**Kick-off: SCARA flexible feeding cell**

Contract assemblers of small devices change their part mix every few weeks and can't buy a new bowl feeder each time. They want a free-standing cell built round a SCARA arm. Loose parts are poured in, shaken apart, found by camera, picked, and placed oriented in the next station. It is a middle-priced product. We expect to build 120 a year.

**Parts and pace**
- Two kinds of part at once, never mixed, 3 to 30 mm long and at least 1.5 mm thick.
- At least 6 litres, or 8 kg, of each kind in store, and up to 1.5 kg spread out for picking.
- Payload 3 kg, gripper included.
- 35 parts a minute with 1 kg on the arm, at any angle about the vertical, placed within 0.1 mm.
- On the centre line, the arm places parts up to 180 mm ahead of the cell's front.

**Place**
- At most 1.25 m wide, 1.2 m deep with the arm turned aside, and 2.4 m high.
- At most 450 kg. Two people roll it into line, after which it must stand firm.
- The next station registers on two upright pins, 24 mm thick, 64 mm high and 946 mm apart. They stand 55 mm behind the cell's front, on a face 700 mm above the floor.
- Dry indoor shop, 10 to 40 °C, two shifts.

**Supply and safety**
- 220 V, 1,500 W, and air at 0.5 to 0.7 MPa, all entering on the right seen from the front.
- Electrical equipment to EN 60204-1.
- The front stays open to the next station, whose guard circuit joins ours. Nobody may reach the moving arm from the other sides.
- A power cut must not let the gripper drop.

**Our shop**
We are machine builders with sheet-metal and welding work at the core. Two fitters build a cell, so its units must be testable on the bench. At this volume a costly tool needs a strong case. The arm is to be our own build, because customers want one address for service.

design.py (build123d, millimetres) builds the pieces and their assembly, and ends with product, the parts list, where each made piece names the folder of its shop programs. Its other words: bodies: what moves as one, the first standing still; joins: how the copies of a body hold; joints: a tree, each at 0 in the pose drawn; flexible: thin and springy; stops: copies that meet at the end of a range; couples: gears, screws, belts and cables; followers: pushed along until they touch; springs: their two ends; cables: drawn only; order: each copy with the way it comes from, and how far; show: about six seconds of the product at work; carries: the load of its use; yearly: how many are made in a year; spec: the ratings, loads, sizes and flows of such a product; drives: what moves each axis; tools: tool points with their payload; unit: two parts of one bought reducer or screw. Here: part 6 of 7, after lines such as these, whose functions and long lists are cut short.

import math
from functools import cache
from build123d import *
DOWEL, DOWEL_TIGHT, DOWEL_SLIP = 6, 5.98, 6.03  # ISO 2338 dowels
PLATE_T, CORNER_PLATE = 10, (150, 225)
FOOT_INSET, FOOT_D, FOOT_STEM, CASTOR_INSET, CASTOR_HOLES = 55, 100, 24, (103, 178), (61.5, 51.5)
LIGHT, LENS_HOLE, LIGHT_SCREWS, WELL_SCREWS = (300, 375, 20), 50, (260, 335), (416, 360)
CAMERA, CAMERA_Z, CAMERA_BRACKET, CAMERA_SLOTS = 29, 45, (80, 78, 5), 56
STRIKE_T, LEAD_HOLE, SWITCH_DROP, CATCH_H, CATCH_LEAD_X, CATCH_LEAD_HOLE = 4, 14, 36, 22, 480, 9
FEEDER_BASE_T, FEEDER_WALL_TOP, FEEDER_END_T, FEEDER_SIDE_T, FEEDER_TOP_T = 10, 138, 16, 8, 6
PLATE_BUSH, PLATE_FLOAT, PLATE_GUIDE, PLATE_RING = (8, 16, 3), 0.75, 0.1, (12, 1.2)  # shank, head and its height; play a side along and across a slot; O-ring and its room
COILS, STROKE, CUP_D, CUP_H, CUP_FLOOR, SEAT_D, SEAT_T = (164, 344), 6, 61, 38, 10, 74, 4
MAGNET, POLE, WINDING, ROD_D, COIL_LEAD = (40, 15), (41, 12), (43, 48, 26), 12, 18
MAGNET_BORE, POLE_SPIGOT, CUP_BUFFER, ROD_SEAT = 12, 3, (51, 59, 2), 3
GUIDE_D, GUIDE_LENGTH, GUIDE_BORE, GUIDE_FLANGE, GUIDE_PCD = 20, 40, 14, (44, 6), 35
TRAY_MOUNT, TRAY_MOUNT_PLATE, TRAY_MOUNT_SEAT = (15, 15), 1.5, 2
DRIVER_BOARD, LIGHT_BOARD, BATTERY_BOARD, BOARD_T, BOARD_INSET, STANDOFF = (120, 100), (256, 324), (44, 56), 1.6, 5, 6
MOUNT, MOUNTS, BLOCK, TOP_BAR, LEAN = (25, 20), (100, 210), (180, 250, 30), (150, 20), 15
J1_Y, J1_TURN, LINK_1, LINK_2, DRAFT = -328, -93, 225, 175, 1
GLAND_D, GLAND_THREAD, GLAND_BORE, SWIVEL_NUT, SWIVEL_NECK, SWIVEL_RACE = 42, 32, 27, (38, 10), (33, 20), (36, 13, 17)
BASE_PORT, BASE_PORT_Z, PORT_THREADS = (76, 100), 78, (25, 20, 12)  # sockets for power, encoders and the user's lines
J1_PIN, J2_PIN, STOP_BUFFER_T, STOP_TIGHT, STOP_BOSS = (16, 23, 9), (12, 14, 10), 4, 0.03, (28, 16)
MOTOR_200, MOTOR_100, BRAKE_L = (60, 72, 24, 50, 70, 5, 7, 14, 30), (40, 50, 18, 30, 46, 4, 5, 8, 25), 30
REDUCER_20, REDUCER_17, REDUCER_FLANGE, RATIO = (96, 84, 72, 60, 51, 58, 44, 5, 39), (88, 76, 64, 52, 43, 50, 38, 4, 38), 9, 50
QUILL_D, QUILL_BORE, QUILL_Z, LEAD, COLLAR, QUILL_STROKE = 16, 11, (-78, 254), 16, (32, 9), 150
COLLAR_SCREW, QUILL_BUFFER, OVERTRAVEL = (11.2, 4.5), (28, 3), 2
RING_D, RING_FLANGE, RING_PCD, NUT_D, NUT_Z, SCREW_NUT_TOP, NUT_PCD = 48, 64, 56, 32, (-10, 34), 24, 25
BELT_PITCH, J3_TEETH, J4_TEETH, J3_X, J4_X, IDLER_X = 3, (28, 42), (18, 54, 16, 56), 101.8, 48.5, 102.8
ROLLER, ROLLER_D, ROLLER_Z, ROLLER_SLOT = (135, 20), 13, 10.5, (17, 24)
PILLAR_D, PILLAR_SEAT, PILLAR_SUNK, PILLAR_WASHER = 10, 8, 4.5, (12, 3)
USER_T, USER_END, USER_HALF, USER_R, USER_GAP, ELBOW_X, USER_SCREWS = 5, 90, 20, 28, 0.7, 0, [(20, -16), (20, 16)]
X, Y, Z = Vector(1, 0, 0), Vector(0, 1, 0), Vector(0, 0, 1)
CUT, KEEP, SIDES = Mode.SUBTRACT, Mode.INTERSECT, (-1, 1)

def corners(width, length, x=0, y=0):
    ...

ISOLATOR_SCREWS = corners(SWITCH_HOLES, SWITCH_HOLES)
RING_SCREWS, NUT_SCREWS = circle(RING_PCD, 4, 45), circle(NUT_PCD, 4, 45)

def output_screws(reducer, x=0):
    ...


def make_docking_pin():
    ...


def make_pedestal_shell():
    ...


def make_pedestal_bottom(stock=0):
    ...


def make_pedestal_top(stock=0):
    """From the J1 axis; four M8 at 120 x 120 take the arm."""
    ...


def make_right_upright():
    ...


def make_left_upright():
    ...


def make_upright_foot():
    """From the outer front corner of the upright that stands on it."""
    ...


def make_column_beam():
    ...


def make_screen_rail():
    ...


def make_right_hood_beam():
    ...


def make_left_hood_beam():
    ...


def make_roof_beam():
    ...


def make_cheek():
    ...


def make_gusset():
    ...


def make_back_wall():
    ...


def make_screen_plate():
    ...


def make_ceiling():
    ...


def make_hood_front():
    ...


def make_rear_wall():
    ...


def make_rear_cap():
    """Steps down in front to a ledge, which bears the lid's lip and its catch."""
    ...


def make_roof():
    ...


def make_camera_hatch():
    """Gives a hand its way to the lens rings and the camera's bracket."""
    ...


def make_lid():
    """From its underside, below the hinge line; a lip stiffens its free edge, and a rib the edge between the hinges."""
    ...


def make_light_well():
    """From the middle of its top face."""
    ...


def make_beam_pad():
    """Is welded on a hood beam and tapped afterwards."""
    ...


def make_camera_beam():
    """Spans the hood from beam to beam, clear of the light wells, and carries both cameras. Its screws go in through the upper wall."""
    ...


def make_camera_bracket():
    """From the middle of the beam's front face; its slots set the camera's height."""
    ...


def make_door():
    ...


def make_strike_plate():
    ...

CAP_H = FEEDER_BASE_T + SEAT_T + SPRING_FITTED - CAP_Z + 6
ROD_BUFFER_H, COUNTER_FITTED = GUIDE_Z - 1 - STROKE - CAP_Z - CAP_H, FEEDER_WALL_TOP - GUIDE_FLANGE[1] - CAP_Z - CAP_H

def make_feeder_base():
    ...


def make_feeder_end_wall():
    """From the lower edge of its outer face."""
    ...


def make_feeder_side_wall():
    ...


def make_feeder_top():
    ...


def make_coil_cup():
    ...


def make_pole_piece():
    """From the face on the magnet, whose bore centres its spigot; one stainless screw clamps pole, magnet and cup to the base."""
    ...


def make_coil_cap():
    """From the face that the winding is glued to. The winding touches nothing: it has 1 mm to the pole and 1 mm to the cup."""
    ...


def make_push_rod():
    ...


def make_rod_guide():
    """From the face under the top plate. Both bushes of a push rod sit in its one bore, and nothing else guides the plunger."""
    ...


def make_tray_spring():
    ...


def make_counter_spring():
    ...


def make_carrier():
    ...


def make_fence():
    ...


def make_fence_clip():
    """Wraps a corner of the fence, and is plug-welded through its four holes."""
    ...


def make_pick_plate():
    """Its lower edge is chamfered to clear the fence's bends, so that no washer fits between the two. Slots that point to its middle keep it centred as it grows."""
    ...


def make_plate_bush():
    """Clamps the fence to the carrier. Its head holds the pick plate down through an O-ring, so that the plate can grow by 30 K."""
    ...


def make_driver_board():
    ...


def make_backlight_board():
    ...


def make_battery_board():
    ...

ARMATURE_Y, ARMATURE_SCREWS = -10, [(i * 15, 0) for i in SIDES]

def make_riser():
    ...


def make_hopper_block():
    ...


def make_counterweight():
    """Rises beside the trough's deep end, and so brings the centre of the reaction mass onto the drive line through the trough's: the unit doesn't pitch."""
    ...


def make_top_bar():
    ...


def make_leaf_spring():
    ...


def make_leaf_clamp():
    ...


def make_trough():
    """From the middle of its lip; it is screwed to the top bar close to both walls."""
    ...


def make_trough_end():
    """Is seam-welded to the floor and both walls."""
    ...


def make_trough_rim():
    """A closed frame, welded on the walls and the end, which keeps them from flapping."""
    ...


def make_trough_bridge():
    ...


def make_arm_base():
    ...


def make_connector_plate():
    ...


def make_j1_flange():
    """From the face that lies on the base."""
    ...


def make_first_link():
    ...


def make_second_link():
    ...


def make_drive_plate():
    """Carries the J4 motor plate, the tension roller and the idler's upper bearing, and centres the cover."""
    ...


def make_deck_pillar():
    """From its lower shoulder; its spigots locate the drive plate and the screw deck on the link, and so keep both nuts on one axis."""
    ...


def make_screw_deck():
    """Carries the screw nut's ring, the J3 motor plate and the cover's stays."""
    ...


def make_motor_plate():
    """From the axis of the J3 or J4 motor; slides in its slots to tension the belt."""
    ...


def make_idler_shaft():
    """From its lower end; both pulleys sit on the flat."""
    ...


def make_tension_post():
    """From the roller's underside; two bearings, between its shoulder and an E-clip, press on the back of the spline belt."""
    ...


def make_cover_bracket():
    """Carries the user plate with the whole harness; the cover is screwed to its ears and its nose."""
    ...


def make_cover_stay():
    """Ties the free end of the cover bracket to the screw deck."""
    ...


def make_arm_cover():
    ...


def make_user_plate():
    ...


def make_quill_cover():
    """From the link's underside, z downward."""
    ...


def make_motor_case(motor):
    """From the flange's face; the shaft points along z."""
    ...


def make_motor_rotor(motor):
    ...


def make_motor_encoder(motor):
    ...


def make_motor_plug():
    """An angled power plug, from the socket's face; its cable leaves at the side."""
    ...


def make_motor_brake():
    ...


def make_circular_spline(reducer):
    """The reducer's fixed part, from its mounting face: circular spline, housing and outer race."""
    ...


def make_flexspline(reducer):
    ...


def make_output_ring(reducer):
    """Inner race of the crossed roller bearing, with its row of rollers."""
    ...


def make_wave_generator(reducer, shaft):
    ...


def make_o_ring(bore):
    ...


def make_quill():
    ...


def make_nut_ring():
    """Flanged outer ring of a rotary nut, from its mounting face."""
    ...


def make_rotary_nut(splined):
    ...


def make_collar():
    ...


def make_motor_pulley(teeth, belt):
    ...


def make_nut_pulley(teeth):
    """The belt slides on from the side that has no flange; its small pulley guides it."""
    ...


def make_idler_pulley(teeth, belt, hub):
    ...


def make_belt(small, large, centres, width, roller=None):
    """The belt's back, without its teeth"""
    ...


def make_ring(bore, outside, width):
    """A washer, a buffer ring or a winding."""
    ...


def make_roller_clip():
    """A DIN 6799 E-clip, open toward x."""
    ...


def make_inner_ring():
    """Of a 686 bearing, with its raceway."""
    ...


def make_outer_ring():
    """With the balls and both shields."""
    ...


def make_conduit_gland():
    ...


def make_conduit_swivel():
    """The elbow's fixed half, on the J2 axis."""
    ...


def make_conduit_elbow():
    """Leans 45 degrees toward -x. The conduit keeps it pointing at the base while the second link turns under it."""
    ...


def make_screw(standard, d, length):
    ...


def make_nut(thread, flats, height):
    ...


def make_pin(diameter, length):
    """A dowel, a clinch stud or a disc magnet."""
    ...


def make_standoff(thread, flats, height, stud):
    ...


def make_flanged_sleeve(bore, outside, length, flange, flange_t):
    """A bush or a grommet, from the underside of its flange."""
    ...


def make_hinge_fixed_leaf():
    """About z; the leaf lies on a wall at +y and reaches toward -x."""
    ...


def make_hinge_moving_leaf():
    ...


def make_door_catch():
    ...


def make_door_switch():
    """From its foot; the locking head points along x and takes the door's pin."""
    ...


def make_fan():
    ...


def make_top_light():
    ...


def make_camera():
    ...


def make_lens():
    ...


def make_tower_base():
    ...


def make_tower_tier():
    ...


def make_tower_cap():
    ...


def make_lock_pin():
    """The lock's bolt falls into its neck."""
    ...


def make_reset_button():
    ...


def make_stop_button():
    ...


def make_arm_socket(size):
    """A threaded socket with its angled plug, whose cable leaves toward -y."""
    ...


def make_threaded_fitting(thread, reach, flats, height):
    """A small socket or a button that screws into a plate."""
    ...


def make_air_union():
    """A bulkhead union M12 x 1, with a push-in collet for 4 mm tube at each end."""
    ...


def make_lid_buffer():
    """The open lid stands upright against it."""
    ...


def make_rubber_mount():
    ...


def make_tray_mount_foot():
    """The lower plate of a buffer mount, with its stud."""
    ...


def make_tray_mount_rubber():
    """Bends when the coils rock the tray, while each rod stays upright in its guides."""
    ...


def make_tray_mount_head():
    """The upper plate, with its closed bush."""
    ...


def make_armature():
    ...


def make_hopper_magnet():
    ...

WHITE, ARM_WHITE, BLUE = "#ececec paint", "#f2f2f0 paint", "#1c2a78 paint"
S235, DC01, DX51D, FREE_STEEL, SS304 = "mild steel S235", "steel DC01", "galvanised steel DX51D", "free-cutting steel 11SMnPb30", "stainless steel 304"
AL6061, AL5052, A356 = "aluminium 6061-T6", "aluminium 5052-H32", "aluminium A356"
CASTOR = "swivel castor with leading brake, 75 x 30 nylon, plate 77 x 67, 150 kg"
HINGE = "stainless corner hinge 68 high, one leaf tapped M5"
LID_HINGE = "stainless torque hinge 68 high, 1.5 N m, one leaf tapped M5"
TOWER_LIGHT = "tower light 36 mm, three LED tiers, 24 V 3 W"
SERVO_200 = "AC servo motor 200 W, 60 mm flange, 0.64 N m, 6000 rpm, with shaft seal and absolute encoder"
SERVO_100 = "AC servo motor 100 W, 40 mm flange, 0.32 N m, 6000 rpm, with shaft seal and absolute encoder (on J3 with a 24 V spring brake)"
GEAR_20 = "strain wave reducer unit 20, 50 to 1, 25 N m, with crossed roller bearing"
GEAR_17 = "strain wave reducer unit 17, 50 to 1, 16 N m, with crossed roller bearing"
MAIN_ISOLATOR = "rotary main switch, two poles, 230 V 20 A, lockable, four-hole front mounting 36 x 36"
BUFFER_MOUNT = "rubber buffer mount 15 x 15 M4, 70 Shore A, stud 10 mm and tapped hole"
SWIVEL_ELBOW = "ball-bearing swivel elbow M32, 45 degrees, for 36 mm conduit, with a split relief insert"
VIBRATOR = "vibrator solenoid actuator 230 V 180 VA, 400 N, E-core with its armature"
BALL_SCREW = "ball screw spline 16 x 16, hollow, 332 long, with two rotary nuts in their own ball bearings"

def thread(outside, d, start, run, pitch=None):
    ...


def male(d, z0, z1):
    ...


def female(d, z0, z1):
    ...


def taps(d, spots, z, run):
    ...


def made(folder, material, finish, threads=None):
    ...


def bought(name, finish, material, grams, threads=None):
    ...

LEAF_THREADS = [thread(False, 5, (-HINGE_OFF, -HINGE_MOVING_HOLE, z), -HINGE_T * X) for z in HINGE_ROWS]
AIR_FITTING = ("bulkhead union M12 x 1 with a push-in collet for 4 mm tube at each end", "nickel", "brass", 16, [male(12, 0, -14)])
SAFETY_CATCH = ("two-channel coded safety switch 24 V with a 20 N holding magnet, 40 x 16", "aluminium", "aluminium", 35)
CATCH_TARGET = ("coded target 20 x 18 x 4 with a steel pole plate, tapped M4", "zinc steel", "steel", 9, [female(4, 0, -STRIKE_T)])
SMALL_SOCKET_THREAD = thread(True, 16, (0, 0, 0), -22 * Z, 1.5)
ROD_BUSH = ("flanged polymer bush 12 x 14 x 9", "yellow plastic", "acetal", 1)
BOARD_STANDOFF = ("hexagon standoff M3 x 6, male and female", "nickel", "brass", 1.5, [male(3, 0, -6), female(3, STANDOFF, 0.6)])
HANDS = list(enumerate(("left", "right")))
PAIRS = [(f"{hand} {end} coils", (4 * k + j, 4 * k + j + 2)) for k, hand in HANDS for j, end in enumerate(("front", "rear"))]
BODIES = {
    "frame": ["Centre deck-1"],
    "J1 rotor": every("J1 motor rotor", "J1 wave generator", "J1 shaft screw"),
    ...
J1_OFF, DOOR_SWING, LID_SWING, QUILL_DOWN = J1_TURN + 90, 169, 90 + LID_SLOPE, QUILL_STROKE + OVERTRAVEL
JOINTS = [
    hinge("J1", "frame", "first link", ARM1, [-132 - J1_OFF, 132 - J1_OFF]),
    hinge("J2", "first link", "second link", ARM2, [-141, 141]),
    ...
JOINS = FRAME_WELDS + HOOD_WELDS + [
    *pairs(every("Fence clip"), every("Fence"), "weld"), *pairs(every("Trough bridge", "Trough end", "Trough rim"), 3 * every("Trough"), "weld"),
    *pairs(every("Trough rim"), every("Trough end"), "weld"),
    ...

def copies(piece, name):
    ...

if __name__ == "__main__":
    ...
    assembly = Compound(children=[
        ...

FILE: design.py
        *copies(make_flanged_sleeve(3.6, CATCH_LEAD_HOLE, 8, CATCH_LEAD_HOLE + 3, 1), "Catch lead grommet"),  # Catch lead grommet
        *copies(make_flanged_sleeve(LEAD_HOLE - 4, LEAD_HOLE, 6, LEAD_HOLE + 4, 1.5), "Lead bush"),  # Lead bush
        *copies(make_docking_pin(), "Docking pin"),  # Docking pin
        *copies(make_screw("ISO10642", 4, 12), "Docking pin screw"),  # Docking pin screw
        *copies(make_pedestal_shell(), "Pedestal shell"),  # Pedestal shell
        *copies(make_pedestal_bottom(), "Pedestal bottom"),  # Pedestal bottom
        *copies(make_pedestal_top(), "Pedestal top"),  # Pedestal top
        *copies(make_screw("ISO4762", 8, 25), "Pedestal screw"),  # Pedestal screw
        *copies(make_pin(DOWEL, 20), "Pedestal dowel"),  # Pedestal dowel
        *copies(make_pin(DOWEL, 20), "Arm dowel"),  # Arm dowel
        *copies(make_left_upright(), "Left upright"),  # Left upright
        *copies(make_right_upright(), "Right upright"),  # Right upright
        *copies(make_upright_foot(), "Upright foot"),  # Upright foot
        *copies(make_screw("ISO4762", 8, 20), "Upright screw"),  # Upright screw
        *copies(make_column_beam(), "Column beam"),  # Column beam
        *copies(make_screen_rail(), "Screen rail"),  # Screen rail
        *copies(make_screen_plate(), "Screen plate"),  # Screen plate
        *copies(make_left_hood_beam(), "Left hood beam"),  # Left hood beam
        *copies(make_right_hood_beam(), "Right hood beam"),  # Right hood beam
        *copies(make_roof_beam(), "Roof beam"),  # Roof beam
        *copies(make_cheek(), "Cheek"),  # Cheek
        *copies(make_gusset(), "Gusset"),  # Gusset
        *copies(make_back_wall(), "Back wall"),  # Back wall
        *copies(make_ceiling(), "Ceiling"),  # Ceiling
        *copies(make_hood_front(), "Hood front"),  # Hood front
        *copies(make_rear_wall(), "Rear wall"),  # Rear wall
        *copies(make_rear_cap(), "Rear cap"),  # Rear cap
        *copies(make_roof(), "Roof"),  # Roof
        *copies(make_screw("TAPPING", 4.8, 9.5), "Roof screw"),  # Roof screw
        *copies(make_camera_hatch(), "Camera hatch"),  # Camera hatch
        *copies(make_screw("TAPPING", 4.8, 9.5), "Hatch screw"),  # Hatch screw
        *copies(make_lid(), "Lid"),  # Lid
        *copies(make_door_catch(), "Lid catch"),  # Lid catch
        *copies(make_screw("TAPPING", 4.2, 9.5), "Lid catch screw"),  # Lid catch screw
        *copies(make_strike_plate(), "Lid target"),  # Lid target
        *copies(make_screw("ISO7380", 4, 6), "Lid target screw"),  # Lid target screw
        *copies(make_lid_buffer(), "Lid buffer"),  # Lid buffer
        *copies(make_screw("TAPPING", 4.2, 9.5), "Lid buffer screw"),  # Lid buffer screw
        *copies(make_hinge_fixed_leaf(), "Hinge fixed leaf"),  # Hinge fixed leaf
        *copies(make_hinge_moving_leaf(), "Hinge moving leaf"),  # Hinge moving leaf
        *copies(make_hinge_fixed_leaf(), "Lid hinge fixed leaf"),  # Lid hinge fixed leaf
        *copies(make_hinge_moving_leaf(), "Lid hinge moving leaf"),  # Lid hinge moving leaf
        *copies(make_screw("TAPPING", 4.8, 13), "Hinge screw"),  # Hinge screw
        *copies(make_ring(5.3, 10, 1), "Lid washer"),  # Lid washer
        *copies(make_screw("ISO7380", 5, 6), "Lid screw"),  # Lid screw
        *copies(make_door(), "Door"),  # Door
        *copies(make_ring(5.3, 10, 1), "Door washer"),  # Door washer
        *copies(make_screw("ISO7380", 5, 12), "Door screw"),  # Door screw
        *copies(make_lock_pin(), "Lock pin"),  # Lock pin
        *copies(make_screw("ISO7380", 4, 12), "Lock pin screw"),  # Lock pin screw
        *copies(make_strike_plate(), "Strike plate"),  # Strike plate
        *copies(make_strike_plate(), "Door target"),  # Door target
        *copies(make_screw("ISO7380", 4, 12), "Strike screw"),  # Strike screw
        *copies(make_door_catch(), "Door catch"),  # Door catch
        *copies(make_door_catch(), "Safety catch"),  # Safety catch
        *copies(make_screw("ISO7380", 4, 10), "Catch screw"),  # Catch screw
        *copies(make_screw("TAPPING", 4.2, 13), "Upper catch screw"),  # Upper catch screw
        *copies(make_door_switch(), "Door switch"),  # Door switch
        *copies(make_screw("TAPPING", 4.2, 13), "Door switch screw"),  # Door switch screw
        *copies(make_light_well(), "Light well"),  # Light well
        *copies(make_screw("TAPPING", 4.2, 9.5), "Light well screw"),  # Light well screw
        *copies(make_top_light(), "Top light"),  # Top light
        *copies(make_screw("ISO7380", 4, 10), "Top light screw"),  # Top light screw
        *copies(make_beam_pad(), "Beam pad"),  # Beam pad
        *copies(make_camera_beam(), "Camera beam"),  # Camera beam
        *copies(make_screw("ISO4762", 6, 12), "Camera beam screw"),  # Camera beam screw
        *copies(make_camera_bracket(), "Camera bracket"),  # Camera bracket
        *copies(make_screw("ISO7380", 5, 10), "Camera bracket screw"),  # Camera bracket screw
        *copies(make_camera(), "Camera"),  # Camera
        *copies(make_lens(), "Lens"),  # Lens
        *copies(make_screw("ISO4762", 3, 10), "Camera screw"),  # Camera screw
        *copies(make_fan(), "Fan"),  # Fan
        *copies(make_pin(4, 35), "Fan stud"),  # Fan stud
        *copies(make_nut(4, 7, 3.2), "Fan nut"),  # Fan nut
        *copies(make_tower_base(), "Tower light base"),  # Tower light base
        *copies(make_tower_tier(), "Tower light yellow tier"),  # Tower light yellow tier
        *copies(make_tower_tier(), "Tower light green tier"),  # Tower light green tier
        *copies(make_tower_tier(), "Tower light red tier"),  # Tower light red tier
        *copies(make_tower_cap(), "Tower light cap"),  # Tower light cap
        *copies(make_stop_button(), "Stop button"),  # Stop button
        *copies(make_reset_button(), "Reset button"),  # Reset button

        *copies(make_nut(22, 27, 5), "Panel nut"),  # Panel nut
        *copies(make_feeder_base(), "Feeder base"),  # Feeder base
        *copies(make_screw("ISO4762", 8, 25), "Feeder bolt"),  # Feeder bolt
        *copies(make_threaded_fitting(20, FEEDER_BASE_T, 23, 8), "Feeder power socket"),  # Feeder power socket
        *copies(make_threaded_fitting(12, FEEDER_BASE_T, 15, 8), "Feeder bus socket"),  # Feeder bus socket
        *copies(make_feeder_end_wall(), "Feeder end wall"),  # Feeder end wall
        *copies(make_feeder_side_wall(), "Feeder side wall"),  # Feeder side wall
        *copies(make_screw("ISO10642", 4, 20), "Feeder wall screw"),  # Feeder wall screw
        *copies(make_feeder_top(), "Feeder top"),  # Feeder top
        *copies(make_screw("ISO10642", 4, 16), "Feeder top screw"),  # Feeder top screw
        *copies(make_rod_guide(), "Rod guide"),  # Rod guide
        *copies(make_screw("ISO4762", 4, 12), "Rod guide screw"),  # Rod guide screw
        *copies(make_flanged_sleeve(ROD_D + 0.05, GUIDE_BORE + 0.04, 8, GUIDE_D, 1), "Rod bush"),  # Rod bush
        *copies(make_flanged_sleeve(ROD_D + 0.05, GUIDE_BORE + 0.04, 8, GUIDE_D, 1), "Upper rod bush"),  # Upper rod bush
        *copies(make_coil_cup(), "Coil cup"),  # Coil cup
        *copies(make_ring(*CUP_BUFFER), "Cup buffer"),  # Cup buffer
        *copies(make_screw("ISO10642", 6, 45), "Coil cup screw"),  # Coil cup screw
        *copies(make_ring(MAGNET_BORE, *MAGNET), "Coil magnet"),  # Coil magnet
        *copies(make_pole_piece(), "Pole piece"),  # Pole piece
        *copies(make_ring(*WINDING), "Voice coil"),  # Voice coil
        *copies(make_coil_cap(), "Coil cap"),  # Coil cap
        *copies(make_flanged_sleeve(3.2, 4.5, CAP_H - 1, 6.5, 1), "Coil lead bush"),  # Coil lead bush
        *copies(make_screw("ISO4762", 5, 16), "Coil cap screw"),  # Coil cap screw
        *copies(make_push_rod(), "Push rod"),  # Push rod
        *copies(make_ring(ROD_D - 0.5, GUIDE_D, ROD_BUFFER_H), "Rod buffer"),  # Rod buffer
        *copies(make_tray_mount_foot(), "Tray mount foot"),  # Tray mount foot
        *copies(make_tray_mount_rubber(), "Tray mount rubber"),  # Tray mount rubber
        *copies(make_tray_mount_head(), "Tray mount head"),  # Tray mount head
        *copies(make_tray_spring(), "Tray spring"),  # Tray spring
        *copies(make_counter_spring(), "Counter spring"),  # Counter spring
        *copies(make_carrier(), "Carrier"),  # Carrier
        *copies(make_screw("ISO10642", 4, 8), "Carrier screw"),  # Carrier screw
        *copies(make_fence(), "Fence"),  # Fence
        *copies(make_fence_clip(), "Fence clip"),  # Fence clip
        *copies(make_pick_plate(), "Pick plate"),  # Pick plate
        *copies(make_o_ring(PLATE_RING[0]), "Plate O-ring"),  # Plate O-ring
        *copies(make_plate_bush(), "Plate bush"),  # Plate bush
        *copies(make_screw("ISO10642", 4, 16), "Pick plate screw"),  # Pick plate screw
        *copies(make_driver_board(), "Driver board"),  # Driver board
        *copies(make_standoff(3, 5.5, STANDOFF, 6), "Driver standoff"),  # Driver standoff
        *copies(make_screw("ISO7380", 3, 6), "Driver board screw"),  # Driver board screw
        *copies(make_backlight_board(), "Backlight board"),  # Backlight board
        *copies(make_standoff(3, 5.5, STANDOFF, 6), "Backlight standoff"),  # Backlight standoff
        *copies(make_screw("ISO7380", 3, 6), "Backlight screw"),  # Backlight screw
        *copies(make_riser(), "Riser"),  # Riser
        *copies(make_screw("ISO4762", 6, 12), "Riser screw"),  # Riser screw
        *copies(make_rubber_mount(), "Rubber mount"),  # Rubber mount
        *copies(make_screw("ISO4762", 6, 10), "Mount screw"),  # Mount screw
        *copies(make_hopper_block(), "Hopper block"),  # Hopper block
        *copies(make_counterweight(), "Counterweight"),  # Counterweight
        *copies(make_screw("ISO4762", 8, 40), "Counterweight screw"),  # Counterweight screw
        *copies(make_hopper_magnet(), "Hopper magnet"),  # Hopper magnet
        *copies(make_screw("ISO4762", 6, 12), "Hopper magnet screw"),  # Hopper magnet screw
        *copies(make_leaf_spring(), "Leaf spring"),  # Leaf spring
        *copies(make_leaf_clamp(), "Lower leaf clamp"),  # Lower leaf clamp
        *copies(make_leaf_clamp(), "Upper leaf clamp"),  # Upper leaf clamp
        *copies(make_screw("ISO4762", 6, 20), "Lower leaf screw"),  # Lower leaf screw
        *copies(make_screw("ISO4762", 6, 20), "Upper leaf screw"),  # Upper leaf screw
        *copies(make_top_bar(), "Top bar"),  # Top bar
        *copies(make_armature(), "Armature"),  # Armature
        *copies(make_screw("ISO4762", 6, 25), "Armature screw"),  # Armature screw
        *copies(make_trough(), "Trough"),  # Trough
        *copies(make_trough_end(), "Trough end"),  # Trough end
        *copies(make_trough_rim(), "Trough rim"),  # Trough rim
        *copies(make_trough_bridge(), "Trough bridge"),  # Trough bridge
        *copies(make_screw("ISO7380", 5, 12), "Trough screw"),  # Trough screw
        *copies(make_arm_base(), "Arm base"),  # Arm base
        *copies(make_screw("ISO4762", 8, 20), "Arm bolt"),  # Arm bolt
        *copies(make_connector_plate(), "Connector plate"),  # Connector plate
        *copies(make_screw("ISO7380", 3, 8), "Connector plate screw"),  # Connector plate screw
        *copies(make_arm_socket(PORT_THREADS[0]), "Arm power socket"),  # Arm power socket
        *copies(make_arm_socket(PORT_THREADS[1]), "Arm socket"),  # Arm socket
        *copies(make_arm_socket(PORT_THREADS[2]), "Base user socket"),  # Base user socket
        *copies(make_air_union(), "Base air fitting"),  # Base air fitting
        *copies(make_conduit_gland(), "Conduit gland"),  # Conduit gland
        *copies(make_pin(J1_PIN[0], sum(J1_PIN[1:])), "J1 stop pin"),  # J1 stop pin
        *copies(make_ring(J1_PIN[0] - 0.5, J1_PIN[0] + 2 * STOP_BUFFER_T, J1_PIN[2]), "J1 stop buffer"),  # J1 stop buffer
        *copies(make_j1_flange(), "J1 flange"),  # J1 flange
        *copies(make_screw("ISO4762", 4, 20), "J1 flange screw"),  # J1 flange screw
        *copies(make_motor_case(MOTOR_200), "J1 motor case"),  # J1 motor case
        *copies(make_motor_rotor(MOTOR_200), "J1 motor rotor"),  # J1 motor rotor
        *copies(make_motor_encoder(MOTOR_200), "J1 encoder"),  # J1 encoder
        *copies(make_o_ring(MOTOR_200[3]), "J1 motor O-ring"),  # J1 motor O-ring
        *copies(make_screw("ISO4762", 5, 16), "J1 motor screw"),  # J1 motor screw
        *copies(make_circular_spline(REDUCER_20), "J1 circular spline"),  # J1 circular spline
        *copies(make_flexspline(REDUCER_20), "J1 flexspline"),  # J1 flexspline
        *copies(make_output_ring(REDUCER_20), "J1 crossed roller ring"),  # J1 crossed roller ring
        *copies(make_wave_generator(REDUCER_20, MOTOR_200[7]), "J1 wave generator"),  # J1 wave generator
        *copies(make_screw("ISO4762", 5, 12), "J1 shaft screw"),  # J1 shaft screw
        *copies(make_o_ring(REDUCER_20[3]), "J1 O-ring"),  # J1 O-ring
        *copies(make_screw("ISO4762", 5, 12), "J1 reducer screw"),  # J1 reducer screw
        *copies(make_first_link(), "First link"),  # First link
        *copies(make_screw("ISO4762", 5, 12), "J1 output screw"),  # J1 output screw
        *copies(make_screw("ISO4762", 4, 16), "J2 output screw"),  # J2 output screw
        *copies(make_pin(J2_PIN[0], sum(J2_PIN[1:])), "J2 stop pin"),  # J2 stop pin
        *copies(make_ring(J2_PIN[0] - 0.5, J2_PIN[0] + 2 * STOP_BUFFER_T, J2_PIN[2]), "J2 stop buffer"),  # J2 stop buffer
        *copies(make_second_link(), "Second link"),  # Second link
        *copies(make_circular_spline(REDUCER_17), "J2 circular spline"),  # J2 circular spline
        *copies(make_flexspline(REDUCER_17), "J2 flexspline"),  # J2 flexspline
        *copies(make_output_ring(REDUCER_17), "J2 crossed roller ring"),  # J2 crossed roller ring
        *copies(make_wave_generator(REDUCER_17, MOTOR_100[7]), "J2 wave generator"),  # J2 wave generator
        *copies(make_screw("ISO4762", 3, 10), "J2 shaft screw"),  # J2 shaft screw
        *copies(make_o_ring(REDUCER_17[3]), "J2 O-ring"),  # J2 O-ring
        *copies(make_screw("ISO4762", 4, 12), "J2 reducer screw"),  # J2 reducer screw
        *copies(make_motor_case(MOTOR_100), "Motor case"),  # Motor case
        *copies(make_motor_rotor(MOTOR_100), "Motor rotor"),  # Motor rotor
        *copies(make_motor_encoder(MOTOR_100), "Motor encoder"),  # Motor encoder
        *copies(make_motor_plug(), "Motor plug"),  # Motor plug
        *copies(make_motor_brake(), "J3 brake"),  # J3 brake
        *copies(make_screw("ISO4762", 4, 10), "Motor screw"),  # Motor screw
        *copies(make_quill(), "Quill"),  # Quill
        *copies(make_nut_ring(), "Nut ring"),  # Nut ring
        *copies(make_rotary_nut(True), "Spline nut"),  # Spline nut
        *copies(make_rotary_nut(False), "Screw nut"),  # Screw nut
        *copies(make_screw("ISO4762", 3, 10), "Nut ring screw"),  # Nut ring screw
        *copies(make_collar(), "Quill collar"),  # Quill collar
        *copies(make_ring(QUILL_D - 0.5, *QUILL_BUFFER), "Quill buffer"),  # Quill buffer
        *copies(make_screw("ISO4762", 4, 12), "Collar screw"),  # Collar screw
        *copies(make_nut_pulley(J4_TEETH[3]), "Spline pulley"),  # Spline pulley
        *copies(make_nut_pulley(J3_TEETH[1]), "Screw pulley"),  # Screw pulley
        *copies(make_screw("ISO4762", 3, 16), "Nut pulley screw"),  # Nut pulley screw
        *copies(make_motor_pulley(J3_TEETH[0], 9), "J3 motor pulley"),  # J3 motor pulley
        *copies(make_motor_pulley(J4_TEETH[0], 6), "J4 motor pulley"),  # J4 motor pulley
        *copies(make_screw("ISO4026", 3, 4), "Pulley set screw"),  # Pulley set screw
        *copies(make_idler_shaft(), "Idler shaft"),  # Idler shaft
        *copies(make_inner_ring(), "Idler bearing inner ring"),  # Idler bearing inner ring
        *copies(make_outer_ring(), "Idler bearing outer ring"),  # Idler bearing outer ring
        *copies(make_idler_pulley(J4_TEETH[2], 9, 1), "Small idler pulley"),  # Small idler pulley
        *copies(make_idler_pulley(J4_TEETH[1], 6, 1.8), "Large idler pulley"),  # Large idler pulley
        *copies(make_belt(*J3_TEETH, LINK_2 - J3_X, 9), "J3 belt"),  # J3 belt
        *copies(make_belt(*J4_TEETH[:2], IDLER_X - J4_X, 6), "J4 motor belt"),  # J4 motor belt
        *copies(make_belt(*J4_TEETH[2:], LINK_2 - IDLER_X, 9, (ROLLER[0] - IDLER_X, ROLLER[1])), "J4 spline belt"),  # J4 spline belt
        *copies(make_tension_post(), "Tension post"),  # Tension post
        *copies(make_inner_ring(), "Roller inner ring"),  # Roller inner ring
        *copies(make_outer_ring(), "Roller outer ring"),  # Roller outer ring
        *copies(make_roller_clip(), "Roller clip"),  # Roller clip
        *copies(make_ring(4.3, 9, 0.8), "Tension washer"),  # Tension washer
        *copies(make_screw("ISO4017", 4, 12), "Tension screw"),  # Tension screw
        *copies(make_drive_plate(), "Drive plate"),  # Drive plate
        *copies(make_deck_pillar(), "Deck pillar"),  # Deck pillar
        *copies(make_screw_deck(), "Screw deck"),  # Screw deck
        *copies(make_ring(4.3, *PILLAR_WASHER), "Pillar washer"),  # Pillar washer
        *copies(make_screw("ISO4762", 4, 50), "Pillar screw"),  # Pillar screw
        *copies(make_motor_plate(), "Motor plate"),  # Motor plate
        *copies(make_screw("ISO4762", 4, 12), "Motor plate screw"),  # Motor plate screw
        *copies(make_screw("ISO4017", 3, 16), "Jack screw"),  # Jack screw
        *copies(make_cover_bracket(), "Cover bracket"),  # Cover bracket
        *copies(make_screw("ISO4762", 4, 8), "Cover bracket screw"),  # Cover bracket screw
        *copies(make_standoff(3, 5.5, STANDOFF, 6), "Battery standoff"),  # Battery standoff
        *copies(make_battery_board(), "Battery board"),  # Battery board
        *copies(make_screw("ISO7380", 3, 6), "Battery board screw"),  # Battery board screw
        *copies(make_arm_cover(), "Arm cover"),  # Arm cover
        *copies(make_screw("ISO7380", 3, 6), "Cover screw"),  # Cover screw
        *copies(make_cover_stay(), "Cover stay"),  # Cover stay
        *copies(make_screw("ISO7380", 3, 16), "Cover stay screw"),  # Cover stay screw
        *copies(make_user_plate(), "User plate"),  # User plate
        *copies(make_screw("ISO7380", 3, 8), "User plate screw"),  # User plate screw
        *copies(make_conduit_swivel(), "Conduit swivel"),  # Conduit swivel
        *copies(make_conduit_elbow(), "Conduit elbow"),  # Conduit elbow
        *copies(make_air_union(), "Air fitting"),  # Air fitting
        *copies(make_threaded_fitting(12, 10, 15, 4), "User socket"),  # User socket
        *copies(make_threaded_fitting(12, 10, 15, 5), "Brake release button"),  # Brake release button
        *copies(make_quill_cover(), "Quill cover"),  # Quill cover
        *copies(make_screw("ISO4762", 3, 12), "Quill cover screw"),  # Quill cover screw
    ])

product = {
    "name": "SCARA flexible feeding cell",
    "yearly": 120,
    "pieces": {
        "Corner post": made("corner_post", S235, WHITE),
        "Corner plate": made("corner_plate", S235, WHITE, [thread(False, FOOT_STEM, (FOOT_INSET, FOOT_INSET, 0), PLATE_T * Z)]),
        "Top rail": made("top_rail", S235, WHITE),
        "Top side rail": made("top_side_rail", S235, WHITE),
        "Deck rail": made("deck_rail", S235, WHITE),
        "Bottom rail": made("bottom_rail", S235, WHITE),
        "Bottom side rail": made("bottom_side_rail", S235, WHITE),
        "Floor rail": made("floor_rail", S235, WHITE),
        "Panel tab": made("panel_tab", S235, WHITE),
        "Switch bracket": made("switch_bracket", S235, WHITE),
        "Stop bracket": made("stop_bracket", S235, WHITE),
        "Inlet bracket": made("inlet_bracket", S235, WHITE),
        "Front panel": made("front_panel", DC01, WHITE),
        "Rear panel": made("rear_panel", DC01, WHITE),
        "Right panel": made("right_panel", DC01, WHITE),
        "Left panel": made("left_panel", DC01, WHITE),
        "Panel rest": made("panel_rest", DC01, WHITE),
        "Panel screw": {"bought": "ISO7380 M8x10", "finish": "blackened steel"},
        "Side plate": made("side_plate", DC01, WHITE),
        "Side plate screw": {"bought": "ISO7380 M3x6"},
        "Panel socket": bought("flush mains inlet M20, three shrouded pins, 250 V 16 A", "white plastic", "PA6", 25, [male(20, 0, -22)]),
        "Signal socket": bought("flush panel socket M16, 12 poles, 60 V 3 A", "white plastic", "PA6", 15, [SMALL_SOCKET_THREAD]),
        "Guard socket": bought("flush panel socket M16, 8 poles with a key of their own, 60 V 3 A", "white plastic", "PA6", 15, [SMALL_SOCKET_THREAD]),
        "Air inlet": bought("bulkhead push-in fitting M20 for 8 mm tube", "white plastic", "PBT", 25, [male(20, 0, -22)]),
        "Network socket": bought("RJ45 feed-through M20", "white plastic", "PA6", 20, [male(20, 0, -22)]),
        "Socket nut": bought("lock nut M20 x 1.5", "nickel", "brass", 6, [female(20, 0, 4)]),
        "Small socket nut": bought("lock nut M16 x 1.5", "nickel", "brass", 4, [thread(False, 16, (0, 0, 0), 4 * Z, 1.5)]),
        "Levelling foot": bought("levelling foot M24 x 1.5 x 100, steel base 100, 1500 kg", "zinc steel", "steel", 1500, [male(FOOT_STEM, 44, 140)]),
        "Foot nut": {"bought": "ISO4035 M24x1.5"},
        "Castor plate": bought(CASTOR, "black lacquer", "steel", 160),
        "Castor fork": bought(CASTOR, "black lacquer", "steel", 280),
        "Castor wheel": bought(CASTOR, "black plastic", "PA6", 130),
        "Castor screw": {"bought": "ISO7380 M8x12"},
        "Cabinet floor": made("cabinet_floor", DX51D, "zinc steel"),
        "Floor screw": {"bought": "TAPPING 4.8x9.5"},
        "Backplate": made("backplate", DX51D, "zinc steel"),
        "Backplate screw": {"bought": "TAPPING 4.8x9.5"},
        "Backplate stay": made("backplate_stay", DX51D, "zinc steel"),
        "Stay plate screw": {"bought": "TAPPING 4.8x9.5"},
        "Stay rail screw": {"bought": "ISO7380 M5x8"},
        "DIN rail": bought("top hat rail EN 60715, 35 x 7.5, 760 long", "zinc steel", "steel", 260),
        "DIN rail screw": {"bought": "TAPPING 4.8x9.5"},
        "Wiring duct": bought("slotted wiring duct 40 x 80, 760 long", "grey plastic", "PVC", 220),
        "Duct screw": {"bought": "TAPPING 4.2x9.5"},
        "Duct cover": bought("snap-on cover for 40 mm wiring duct, 760 long", "grey plastic", "PVC", 85),
        "Bundle tie": {**bought("fir-tree cable tie 4.8 x 160 for a 6.5 mm hole", "black plastic", "PA6", 1.2), "flexible": True},
        "Lead tie": {**bought("fir-tree cable tie 4.8 x 100 for a 6.5 mm hole", "black plastic", "PA6", 0.9), "flexible": True},
        "Main switch handle": bought(MAIN_ISOLATOR, "#c81e1e plastic", "PA6", 35),
        "Main switch block": bought(MAIN_ISOLATOR, "dark grey plastic", "PA6", 110, taps(4, ISOLATOR_SCREWS, 0, 12)),
        "Main switch screw": {"bought": "ISO7380 M4x20"},
        "Residual current breaker": bought("residual current breaker 30 mA, 230 V 16 A, rail clip", "light grey plastic", "PA6", 300),
        "Breaker bank": bought("two-pole circuit breakers 230 V, 10 A for the drives and 6 A for the controls, rail clip", "light grey plastic", "PA6", 450),
        "Safety relay": bought("configurable safety relay 24 V, 20 inputs with test pulses, 4 safe outputs with delay, contactor monitoring, rail clip", "yellow plastic", "PA6", 240),
        "Contactor": bought("contactor 230 V 12 A with mirror contact (IEC 60947-4-1 F), coil 24 V, rail clip", "dark grey plastic", "PA6", 350),
        "Power supply": bought("enclosed power supply 230 V to 24 V 10 A, rail clip", "aluminium", "aluminium", 1000),
        "Network switch": bought("ten-port Ethernet switch 24 V with power over Ethernet, rail clip", "dark grey paint", "aluminium", 300),
        "Fuse bank": bought("electronic circuit breaker 24 V, eight fused channels of 1 to 4 A, rail clip", "grey plastic", "PA6", 170),
        "Terminal strip": bought("terminal blocks with earth terminals and remote I/O, 24 V 20 A, rail clip", "grey plastic", "PA6", 300),
        "Hopper controller": bought("vibrator controller 230 V 3 A, 40 to 400 Hz", "dark grey paint", "aluminium", 700),
        "Air regulator": bought("filter regulator 0.7 MPa on its bracket", "light grey paint", "aluminium", 400),
        "Vacuum ejector": bought("vacuum ejector with latching 24 V valves and vacuum switch", "light grey plastic", "PBT", 250),
        "Arm controller": bought("four-axis servo controller 230 V 1 kVA with separate control supply, brake output and safe stop input", "light grey paint", "steel", 7500),
        "Vision PC": bought("fanless industrial PC 24 V 60 W", "black paint", "aluminium", 2800),
        "Wall unit screw": {"bought": "TAPPING 4.2x9.5"},
        "Floor unit screw": {"bought": "TAPPING 4.2x9.5"},
        "Earth lug": bought("crimp ring lug M5 for 2.5 mm2 earth wire", "tin", "copper", 2),
        "Earth washer": bought("toothed lock washer DIN 6798 A5.3", "zinc steel", "spring steel", 0.3),
        "Earth screw": {"bought": "ISO7380 M5x8"},
        "Earth stud": {"bought": "STUD M5x12", "finish": WHITE},  # the head is coated with its sheet; the thread and the lug's seat are masked
        "Earth nut": {"bought": "ISO4032 M5"},
        "Left deck": made("left_deck", AL6061, "aluminium"),
        "Right deck": made("right_deck", AL6061, "aluminium"),
        "Centre deck": made("centre_deck", AL6061, "aluminium"),
        "Deck screw": {"bought": "ISO10642 M5x20"},
        "Deck grommet": bought("split cable entry IP54 for a 40 mm hole, two cables", "black rubber", "rubber", 24),
        "Riser grommet": bought("split cable entry IP54 for a 40 mm hole, four cables", "black rubber", "rubber", 22),
        "Column grommet": bought("split cable entry IP54 for a 40 mm hole, eleven cables", "black rubber", "rubber", 22),
        "Catch lead grommet": bought("sealing grommet for a 9 mm hole and a 3.5 mm lead", "grey rubber", "rubber", 0.6),
        "Lead bush": bought("cable bush for a 14 mm hole", "black plastic", "PA6", 1),
        "Docking pin": made("docking_pin", AL6061, "aluminium"),
        "Docking pin screw": {"bought": "ISO10642 M4x12"},
        "Pedestal shell": made("pedestal_shell", S235, "zinc steel"),
        "Pedestal bottom": made("pedestal_bottom", S235, "zinc steel"),
        "Pedestal top": made("pedestal_top", S235, "zinc steel"),
        "Pedestal screw": {"bought": "ISO4762 M8x25"},
        "Pedestal dowel": {"bought": "ISO2338 6x20"},
        "Arm dowel": {"bought": "ISO2338 6x20"},
        "Left upright": made("left_upright", S235, WHITE),
        "Right upright": made("right_upright", S235, WHITE),
        "Upright foot": made("upright_foot", S235, WHITE),
        "Upright screw": {"bought": "ISO4762 M8x20"},
        "Column beam": made("column_beam", S235, WHITE),
        "Screen rail": made("screen_rail", S235, WHITE),
        "Screen plate": made("screen_plate", DC01, WHITE),
        "Left hood beam": made("left_hood_beam", S235, WHITE),
        "Right hood beam": made("right_hood_beam", S235, WHITE),
        "Roof beam": made("roof_beam", S235, WHITE),
        "Cheek": made("cheek", DC01, WHITE),
        "Gusset": made("gusset", S235, WHITE),
        "Back wall": made("back_wall", DC01, WHITE),
        "Ceiling": made("ceiling", DC01, WHITE),
        "Hood front": made("hood_front", DC01, WHITE),
        "Rear wall": made("rear_wall", DC01, WHITE),
        "Rear cap": made("rear_cap", DC01, WHITE),
        "Roof": made("roof", DC01, WHITE),
        "Roof screw": {"bought": "TAPPING 4.8x9.5"},
        "Camera hatch": made("camera_hatch", DC01, WHITE),
        "Hatch screw": {"bought": "TAPPING 4.8x9.5"},
        "Lid": made("lid", AL5052, WHITE),
        "Lid catch": bought(*SAFETY_CATCH),
        "Lid catch screw": {"bought": "TAPPING 4.2x9.5"},
        "Lid target": bought(*CATCH_TARGET),
        "Lid target screw": {"bought": "ISO7380 M4x6"},
        "Lid buffer": bought("solid rubber door buffer 20 x 12, 70 Shore A, for a 4.2 screw", "black rubber", "rubber", 4),
        "Lid buffer screw": {"bought": "TAPPING 4.2x9.5"},
        "Hinge fixed leaf": bought(HINGE, "stainless steel", "stainless steel", 85),
        "Hinge moving leaf": bought(HINGE, "stainless steel", "stainless steel", 85, LEAF_THREADS),
        "Lid hinge fixed leaf": bought(LID_HINGE, "stainless steel", "stainless steel", 90),
        "Lid hinge moving leaf": bought(LID_HINGE, "stainless steel", "stainless steel", 90, LEAF_THREADS),
        "Hinge screw": {"bought": "TAPPING 4.8x13"},
        "Lid washer": {"bought": "ISO7089 M5"},
        "Lid screw": {"bought": "ISO7380 M5x6"},
        "Door": made("door", "PC", "clear"),
        "Door washer": {"bought": "NYLON M5"},
        "Door screw": {"bought": "ISO7380 M5x12"},
        "Lock pin": bought("coded locking pin 8 x 28 for a guard lock, tapped M4", "aluminium", "stainless steel", 24, [female(4, 0, -5.2)]),
        "Lock pin screw": {"bought": "ISO7380 M4x12"},
        "Strike plate": made("strike_plate", DC01, "zinc steel"),
        "Door target": bought(*CATCH_TARGET),
        "Strike screw": {"bought": "ISO7380 M4x12"},
        "Door catch": bought("magnetic door catch 40 x 16, 20 N", "aluminium", "aluminium", 25),
        "Safety catch": bought(*SAFETY_CATCH),
        "Catch screw": {"bought": "ISO7380 M4x10"},
        "Upper catch screw": {"bought": "TAPPING 4.2x13"},
        "Door switch": bought("two-channel safety door switch with guard locking, 500 N, locked by spring, freed by 24 V 6 W, lock monitored", "aluminium", "aluminium", 160),
        "Door switch screw": {"bought": "TAPPING 4.2x13"},
        "Light well": made("light_well", DC01, "black paint"),
        "Light well screw": {"bought": "TAPPING 4.2x9.5"},
        "Top light": bought("white LED panel light 300 x 375 with lens hole, four M4 holes in its back, 24 V 30 W", "grey plastic", "aluminium", 1800, taps(4, corners(*LIGHT_SCREWS), 0, -10)),
        "Top light screw": {"bought": "ISO7380 M4x10"},
        "Beam pad": made("beam_pad", S235, WHITE),
        "Camera beam": made("camera_beam", S235, "black paint"),
        "Camera beam screw": {"bought": "ISO4762 M6x12"},
        "Camera bracket": made("camera_bracket", AL6061, "black anodised aluminium"),
        "Camera bracket screw": {"bought": "ISO7380 M5x10"},
        "Camera": bought("GigE camera, 12 megapixels, C-mount, 3 W over Ethernet", "black paint", "aluminium", 70, [thread(False, 3, (i * 10, CAMERA / 2, 21), -6 * Y) for i in SIDES] + [thread(False, 25.4, (0, 0, 0), 4.5 * Z, 0.794)]),
        "Lens": bought("C-mount lens 16 mm", "black paint", "aluminium", 90, [thread(True, 25.4, (0, 0, 0), 4 * Z, 0.794)]),
        "Camera screw": {"bought": "ISO4762 M3x10"},
        "Fan": bought("fan 120 x 25, 24 V 3 W", "black plastic", "PBT", 150),
        "Fan stud": {"bought": "STUD M4x35"},
        "Fan nut": {"bought": "ISO4032 M4"},
        "Tower light base": bought(TOWER_LIGHT, "black plastic", "PC", 50, [male(22, 0, -14)]),
        "Tower light yellow tier": bought(TOWER_LIGHT, "#d8d020 plastic", "PC", 20),
        "Tower light green tier": bought(TOWER_LIGHT, "#28a048 plastic", "PC", 20),
        "Tower light red tier": bought(TOWER_LIGHT, "#d83030 plastic", "PC", 20),
        "Tower light cap": bought(TOWER_LIGHT, "black plastic", "PC", 10),
        "Stop button": bought("one-piece mushroom emergency stop M22, latching, two NC contacts 24 V 3 A", "#c81e1e plastic", "PA6", 45, [male(22, 0, -12)]),
        "Reset button": bought("one-piece push button M22, one NO contact 24 V 3 A", "#2858c8 plastic", "PA6", 30, [male(22, 0, -12)]),
        "Panel nut": bought("panel nut M22 x 1", "black plastic", "PA6", 3, [female(22, 0, 5)]),
        "Feeder base": made("feeder_base", AL6061, "aluminium"),
        "Feeder bolt": {"bought": "ISO4762 M8x25"},
        "Feeder power socket": bought("keyed socket M20, 2 poles, 24 V 12 A", "nickel", "brass", 30, [male(20, 0, -FEEDER_BASE_T)]),
        "Feeder bus socket": bought("keyed M12 socket, 5 poles, 24 V 4 A", "nickel", "brass", 14, [male(12, 0, -FEEDER_BASE_T)]),
        "Feeder end wall": made("feeder_end_wall", AL6061, BLUE),
        "Feeder side wall": made("feeder_side_wall", AL6061, BLUE),
        "Feeder wall screw": {"bought": "ISO10642 M4x20"},
        "Feeder top": made("feeder_top", AL6061, "aluminium"),
        "Feeder top screw": {"bought": "ISO10642 M4x16"},
        "Rod guide": made("rod_guide", AL6061, "aluminium"),
        "Rod guide screw": {"bought": "ISO4762 M4x12"},
        "Rod bush": bought(*ROD_BUSH),
        "Upper rod bush": bought(*ROD_BUSH),
        "Coil cup": made("coil_cup", FREE_STEEL, "zinc steel"),
        "Cup buffer": bought("buffer ring 51 x 59 x 2, polyurethane 90 Shore A", "light grey rubber", "polyurethane rubber", 1.7),
        "Coil cup screw": {"bought": "ISO10642 M6x45", "finish": "stainless steel"},
        "Coil magnet": bought("neodymium ring magnet 40 x 12 x 15, N42", "nickel", "NdFeB", 129),
        "Pole piece": made("pole_piece", FREE_STEEL, "zinc steel"),
        "Voice coil": bought("voice coil winding on a 43 mm former, 325 turns, 8 ohm, 24 V", "copper", "copper", 46),
        "Coil cap": made("coil_cap", AL6061, "aluminium"),
        "Coil lead bush": bought("insulating bush for a 4.5 mm hole", "black plastic", "PA6", 0.2),
        "Coil cap screw": {"bought": "ISO4762 M5x16"},
        "Push rod": made("push_rod", AL6061, "grey anodised aluminium"),
        "Rod buffer": bought("buffer tube 11.5 x 20 x 31, polyurethane 90 Shore A", "light grey rubber", "polyurethane rubber", 8),
        "Tray mount foot": bought(BUFFER_MOUNT, "zinc steel", "zinc steel", 2.9, [male(4, 0, -10)]),
        "Tray mount rubber": {**bought(BUFFER_MOUNT, "black rubber", "rubber, 55 shore a", 2.4), "flexible": True},
        "Tray mount head": bought(BUFFER_MOUNT, "zinc steel", "zinc steel", 2.3, [female(4, TRAY_MOUNT[1], TRAY_MOUNT[1] - 4)]),
        "Tray spring": made("tray_spring", "spring steel", "blackened steel"),
        "Counter spring": made("counter_spring", "spring steel", "blackened steel"),
        "Carrier": made("carrier", A356, "black paint"),
        "Carrier screw": {"bought": "ISO10642 M4x8"},
        "Fence": made("fence", AL5052, "aluminium"),
        "Fence clip": made("fence_clip", AL5052, "aluminium"),
        "Pick plate": made("pick_plate", "acetal (POM)", "white plastic"),
        "Plate O-ring": {"bought": "ORING 12x1.5"},
        "Plate bush": made("plate_bush", AL6061, "aluminium"),
        "Pick plate screw": {"bought": "ISO10642 M4x16"},
        "Driver board": made("driver_board", "FR4", "green"),
        "Driver standoff": bought(*BOARD_STANDOFF),
        "Driver board screw": {"bought": "ISO7380 M3x6"},
        "Backlight board": made("backlight_board", "FR4", "white"),
        "Backlight standoff": bought(*BOARD_STANDOFF),
        "Backlight screw": {"bought": "ISO7380 M3x6"},
        "Riser": made("riser", S235, "zinc steel"),
        "Riser screw": {"bought": "ISO4762 M6x12"},
        "Rubber mount": bought("bonded buffer mount 25 x 20 M6, 45 Shore A, 100 N/mm, stud and tapped hole", "black rubber", "steel and rubber", 28, [male(6, MOUNT[1], MOUNT[1] + 10), female(6, 0, 9)]),
        "Mount screw": {"bought": "ISO4762 M6x10"},
        "Hopper block": made("hopper_block", AL6061, "aluminium"),
        "Counterweight": made("counterweight", S235, "black paint"),
        "Counterweight screw": {"bought": "ISO4762 M8x40"},
        "Hopper magnet": bought(VIBRATOR, "black paint", "steel", 1600),
        "Hopper magnet screw": {"bought": "ISO4762 M6x12"},
        "Leaf spring": made("leaf_spring", "spring steel", "blackened steel"),
        "Lower leaf clamp": made("leaf_clamp", S235, "zinc steel"),
        "Upper leaf clamp": made("leaf_clamp", S235, "zinc steel"),
        "Lower leaf screw": {"bought": "ISO4762 M6x20"},
        "Upper leaf screw": {"bought": "ISO4762 M6x20"},
        "Top bar": made("top_bar", AL6061, "aluminium"),
        "Armature": bought(VIBRATOR, "grey steel", "steel", 250, taps(6, ARMATURE_SCREWS, 0, -14)),
        "Armature screw": {"bought": "ISO4762 M6x25"},
        "Trough": made("trough", SS304, "stainless steel"),
        "Trough end": made("trough_end", SS304, "stainless steel"),
        "Trough rim": made("trough_rim", SS304, "stainless steel"),
        "Trough bridge": made("trough_bridge", SS304, "stainless steel"),
        "Trough screw": {"bought": "ISO7380 M5x12"},
        "Arm base": made("arm_base", A356, ARM_WHITE),
        "Arm bolt": {"bought": "ISO4762 M8x20"},
        "Connector plate": made("connector_plate", AL6061, "aluminium"),
        "Connector plate screw": {"bought": "ISO7380 M3x8"},
        "Arm power socket": bought("keyed power socket M25 with angled plug, 16 poles, 250 V 10 A", "nickel", "brass", 110, [male(25, 0, -14)]),
        "Arm socket": bought("keyed signal socket M20 with angled plug, 19 poles, 60 V 2 A", "nickel", "brass", 70, [male(20, 0, -14)]),
        "Base user socket": bought("keyed M12 socket with angled plug, 12 poles, 24 V 1.5 A", "nickel", "brass", 30, [male(12, 0, -14)]),
        "Base air fitting": bought(*AIR_FITTING),
        "Conduit gland": bought("conduit gland M32 for 36 mm conduit, in which the conduit turns, with a split relief insert", "black plastic", "PA6", 40, [male(GLAND_THREAD, 0, -9)]),
        "J1 stop pin": bought("hardened dowel pin ISO 8734 16 x 32", "steel", "hardened steel", 50),
        "J1 stop buffer": bought("buffer ring 15.5 x 24 x 9, polyurethane 95 Shore A", "light grey rubber", "polyurethane rubber", 2.8),
        "J1 flange": made("j1_flange", AL6061, ARM_WHITE),
        "J1 flange screw": {"bought": "ISO4762 M4x20"},
        "J1 motor case": bought(SERVO_200, "aluminium", "aluminium", 560),
        "J1 motor rotor": bought(SERVO_200, "bright steel", "steel", 280, [female(5, MOTOR_200[8], MOTOR_200[8] - 11)]),
        "J1 encoder": bought(SERVO_200, "black plastic", "PBT", 80),
        "J1 motor O-ring": {"bought": "ORING 50x1.5"},
        "J1 motor screw": {"bought": "ISO4762 M5x16"},
        "J1 circular spline": bought(GEAR_20, "light grey paint", "steel", 560),
        "J1 flexspline": bought(GEAR_20, "bright steel", "steel", 56),
        "J1 crossed roller ring": bought(GEAR_20, "bright steel", "steel", 280, taps(5, output_screws(REDUCER_20), REDUCER_20[8], -11)),
        "J1 wave generator": bought(GEAR_20, "bright steel", "steel", 84),
        "J1 shaft screw": {"bought": "ISO4762 M5x12"},
        "J1 O-ring": {"bought": "ORING 60x1.5"},
        "J1 reducer screw": {"bought": "ISO4762 M5x12"},
        "First link": made("first_link", A356, ARM_WHITE),
        "J1 output screw": {"bought": "ISO4762 M5x12"},
        "J2 output screw": {"bought": "ISO4762 M4x16"},
        "J2 stop pin": bought("hardened dowel pin ISO 8734 12 x 24", "steel", "hardened steel", 21),
        "J2 stop buffer": bought("buffer ring 11.5 x 20 x 10, polyurethane 95 Shore A", "light grey rubber", "polyurethane rubber", 2.5),
        "Second link": made("second_link", A356, ARM_WHITE),
        "J2 circular spline": bought(GEAR_17, "grey steel", "steel", 420),
        "J2 flexspline": bought(GEAR_17, "bright steel", "steel", 30),
        "J2 crossed roller ring": bought(GEAR_17, "bright steel", "steel", 200, taps(4, output_screws(REDUCER_17), REDUCER_17[8], -11)),
        "J2 wave generator": bought(GEAR_17, "bright steel", "steel", 45),
        "J2 shaft screw": {"bought": "ISO4762 M3x10"},
        "J2 O-ring": {"bought": "ORING 52x1.5"},
        "J2 reducer screw": {"bought": "ISO4762 M4x12"},
        "Motor case": bought(SERVO_100, "aluminium", "aluminium", 270),
        "Motor rotor": bought(SERVO_100, "bright steel", "steel", 110, [female(3, MOTOR_100[8], MOTOR_100[8] - 11)]),
        "Motor encoder": bought(SERVO_100, "black plastic", "PBT", 50),
        "Motor plug": bought("keyed angled servo power plug, 4 poles, 250 V 3 A", "black plastic", "PA6", 5),
        "J3 brake": bought(SERVO_100, "black paint", "steel", 210),
        "Motor screw": {"bought": "ISO4762 M4x10"},

        "Quill": bought(BALL_SCREW, "bright steel", "steel", 260),
        "Nut ring": bought(BALL_SCREW, "bright steel", "steel", 170),
        "Spline nut": bought(BALL_SCREW, "bright steel", "steel", 220, taps(3, NUT_SCREWS, NUT_Z[0], 8)),
        "Screw nut": bought(BALL_SCREW, "bright steel", "steel", 175, taps(3, NUT_SCREWS, NUT_Z[0], 8)),
        "Nut ring screw": {"bought": "ISO4762 M3x10"},
        "Quill collar": bought("slit clamping collar 16 x 32 x 9", "bright steel", "steel", 38, [thread(False, 4, (COLLAR_SCREW[0], -0.75, COLLAR[1] / 2), -9 * Y)]),
        "Quill buffer": bought("buffer ring 15.5 x 28 x 3, polyurethane 90 Shore A", "light grey rubber", "polyurethane rubber", 1.5),
        "Collar screw": {"bought": "ISO4762 M4x12"},
        "Spline pulley": bought("timing pulley HTD 3M, 56 teeth, 9 mm belt, one flange, bore 20, four holes", "aluminium", "aluminium", 52),
        "Screw pulley": bought("timing pulley HTD 3M, 42 teeth, 9 mm belt, one flange, bore 20, four holes", "aluminium", "aluminium", 25),
        "Nut pulley screw": {"bought": "ISO4762 M3x16"},
        "J3 motor pulley": bought("timing pulley HTD 3M, 28 teeth, 9 mm belt, bore 8", "aluminium", "aluminium", 17, [thread(False, 3, (4, 0, 15), 4.5 * X)]),
        "J4 motor pulley": bought("timing pulley HTD 3M, 18 teeth, 6 mm belt, bore 8", "aluminium", "aluminium", 8, [thread(False, 3, (4, 0, 12), 4.5 * X)]),
        "Pulley set screw": {"bought": "ISO4026 M3x4"},
        "Idler shaft": made("idler_shaft", "steel C45", "blackened steel"),
        "Idler bearing inner ring": {"bought": "BEARING 686"},
        "Idler bearing outer ring": {"bought": "BEARING 686"},
        "Small idler pulley": bought("timing pulley HTD 3M, 16 teeth, 9 mm belt, D bore 8", "aluminium", "aluminium", 4),
        "Large idler pulley": bought("timing pulley HTD 3M, 54 teeth, 6 mm belt, D bore 8", "aluminium", "aluminium", 42),
        "J3 belt": {**bought("timing belt HTD 3M, 9 wide, 252 long", "black rubber", "rubber", 6), "flexible": True},
        "J4 motor belt": {**bought("timing belt HTD 3M, 6 wide, 222 long", "black rubber", "rubber", 3), "flexible": True},
        "J4 spline belt": {**bought("timing belt HTD 3M, 9 wide, 258 long", "black rubber", "rubber", 6), "flexible": True},
        "Tension post": made("tension_post", "steel C45", "blackened steel"),
        "Roller inner ring": {"bought": "BEARING 686"},
        "Roller outer ring": {"bought": "BEARING 686"},
        "Roller clip": {"bought": "DIN6799 4", "flexible": True},
        "Tension washer": {"bought": "ISO7089 M4"},
        "Tension screw": {"bought": "ISO4017 M4x12"},
        "Drive plate": made("drive_plate", AL6061, "aluminium"),
        "Deck pillar": made("deck_pillar", FREE_STEEL, "blackened steel"),
        "Screw deck": made("screw_deck", AL6061, "aluminium"),
        "Pillar washer": bought("heavy hardened washer 4.3 x 12 x 3", "blackened steel", "steel", 2.3),
        "Pillar screw": {"bought": "ISO4762 M4x50"},
        "Motor plate": made("motor_plate", AL6061, "aluminium"),
        "Motor plate screw": {"bought": "ISO4762 M4x12"},
        "Jack screw": {"bought": "ISO4017 M3x16"},
        "Cover bracket": made("cover_bracket", DC01, "zinc steel"),
        "Cover bracket screw": {"bought": "ISO4762 M4x8"},
        "Battery standoff": bought(*BOARD_STANDOFF),
        "Battery board": made("battery_board", "FR4", "green"),
        "Battery board screw": {"bought": "ISO7380 M3x6"},
        "Arm cover": made("arm_cover", "rigid polyurethane", ARM_WHITE),
        "Cover screw": {"bought": "ISO7380 M3x6"},
        "Cover stay": made("cover_stay", FREE_STEEL, "zinc steel"),
        "Cover stay screw": {"bought": "ISO7380 M3x16"},
        "User plate": made("user_plate", AL6061, ARM_WHITE),
        "User plate screw": {"bought": "ISO7380 M3x8"},
        "Conduit swivel": bought(SWIVEL_ELBOW, "black plastic", "PA6", 30, [male(GLAND_THREAD, 0, 0.5 - USER_T)]),
        "Conduit elbow": bought(SWIVEL_ELBOW, "black plastic", "PA6", 45),
        "Air fitting": bought(*AIR_FITTING),
        "User socket": bought("keyed M12 socket, 12 poles, 24 V 1.5 A", "nickel", "brass", 12, [male(12, 0, -10)]),
        "Brake release button": bought("push button M12, 24 V 1 A", "nickel", "brass", 10, [male(12, 0, -10)]),
        "Quill cover": made("quill_cover", "PA12", BLUE),
        "Quill cover screw": {"bought": "ISO4762 M3x12"},
    },
    "bodies": BODIES,
    "joins": JOINS,
    "joints": JOINTS,
    "stops": [
        {"joint": "J3", "at": OVERTRAVEL, "between": ["Quill buffer-1", "Spline nut-1"]},
        {"joint": "J3", "at": -QUILL_DOWN, "between": ["Quill buffer-2", "Screw nut-1"]},
        *[{"joint": name, "at": at_end, "between": [f"{a}-{n + 1}", f"{b}-{n + 1}"]}
          for name, (n, _) in PAIRS for at_end, a, b in ((STROKE, "Rod buffer", "Rod bush"), (-STROKE, "Coil cap", "Cup buffer"))],
        *[{"joint": f"{hand} door", "at": 0, "between": [f"Door target-{k + 1}", f"Safety catch-{k + 1}"]} for k, hand in HANDS],
        {"joint": "lid", "at": 0, "between": ["Lid-1", "Cheek-1"]},
        {"joint": "lid", "at": LID_SWING, "between": ["Lid-1", "Lid buffer-1"]},
    ],
    "couples": [
        {"follows": "J1 rotor", "drive": "J1", "ratio": -RATIO, "between": ["J1 wave generator-1", "J1 flexspline-1"], "unit": True},
        {"follows": "J2 rotor", "drive": "J2", "ratio": RATIO, "between": ["J2 wave generator-1", "J2 flexspline-1"], "unit": True},
        {"follows": "screw nut", "drive": "J3", "ratio": -360 / LEAD, "between": ["Screw nut-1", "Quill-1"], "unit": True},  # it also turns with J4
        {"follows": "J3 rotor", "drive": "screw nut", "between": ["J3 motor pulley-1", "Screw pulley-1"], "belt": "J3 belt-1"},
        {"follows": "idler", "drive": "J4", "between": ["Small idler pulley-1", "Spline pulley-1"], "belt": "J4 spline belt-1"},
        {"follows": "J4 rotor", "drive": "idler", "between": ["J4 motor pulley-1", "Large idler pulley-1"], "belt": "J4 motor belt-1"},
    ],
    "followers": [{"joint": f"{hand} tray", "between": [f"Tray mount rubber-{4 * k + 2}", f"Tray mount foot-{4 * k + 2}"], "toward": -1} for k, hand in HANDS],
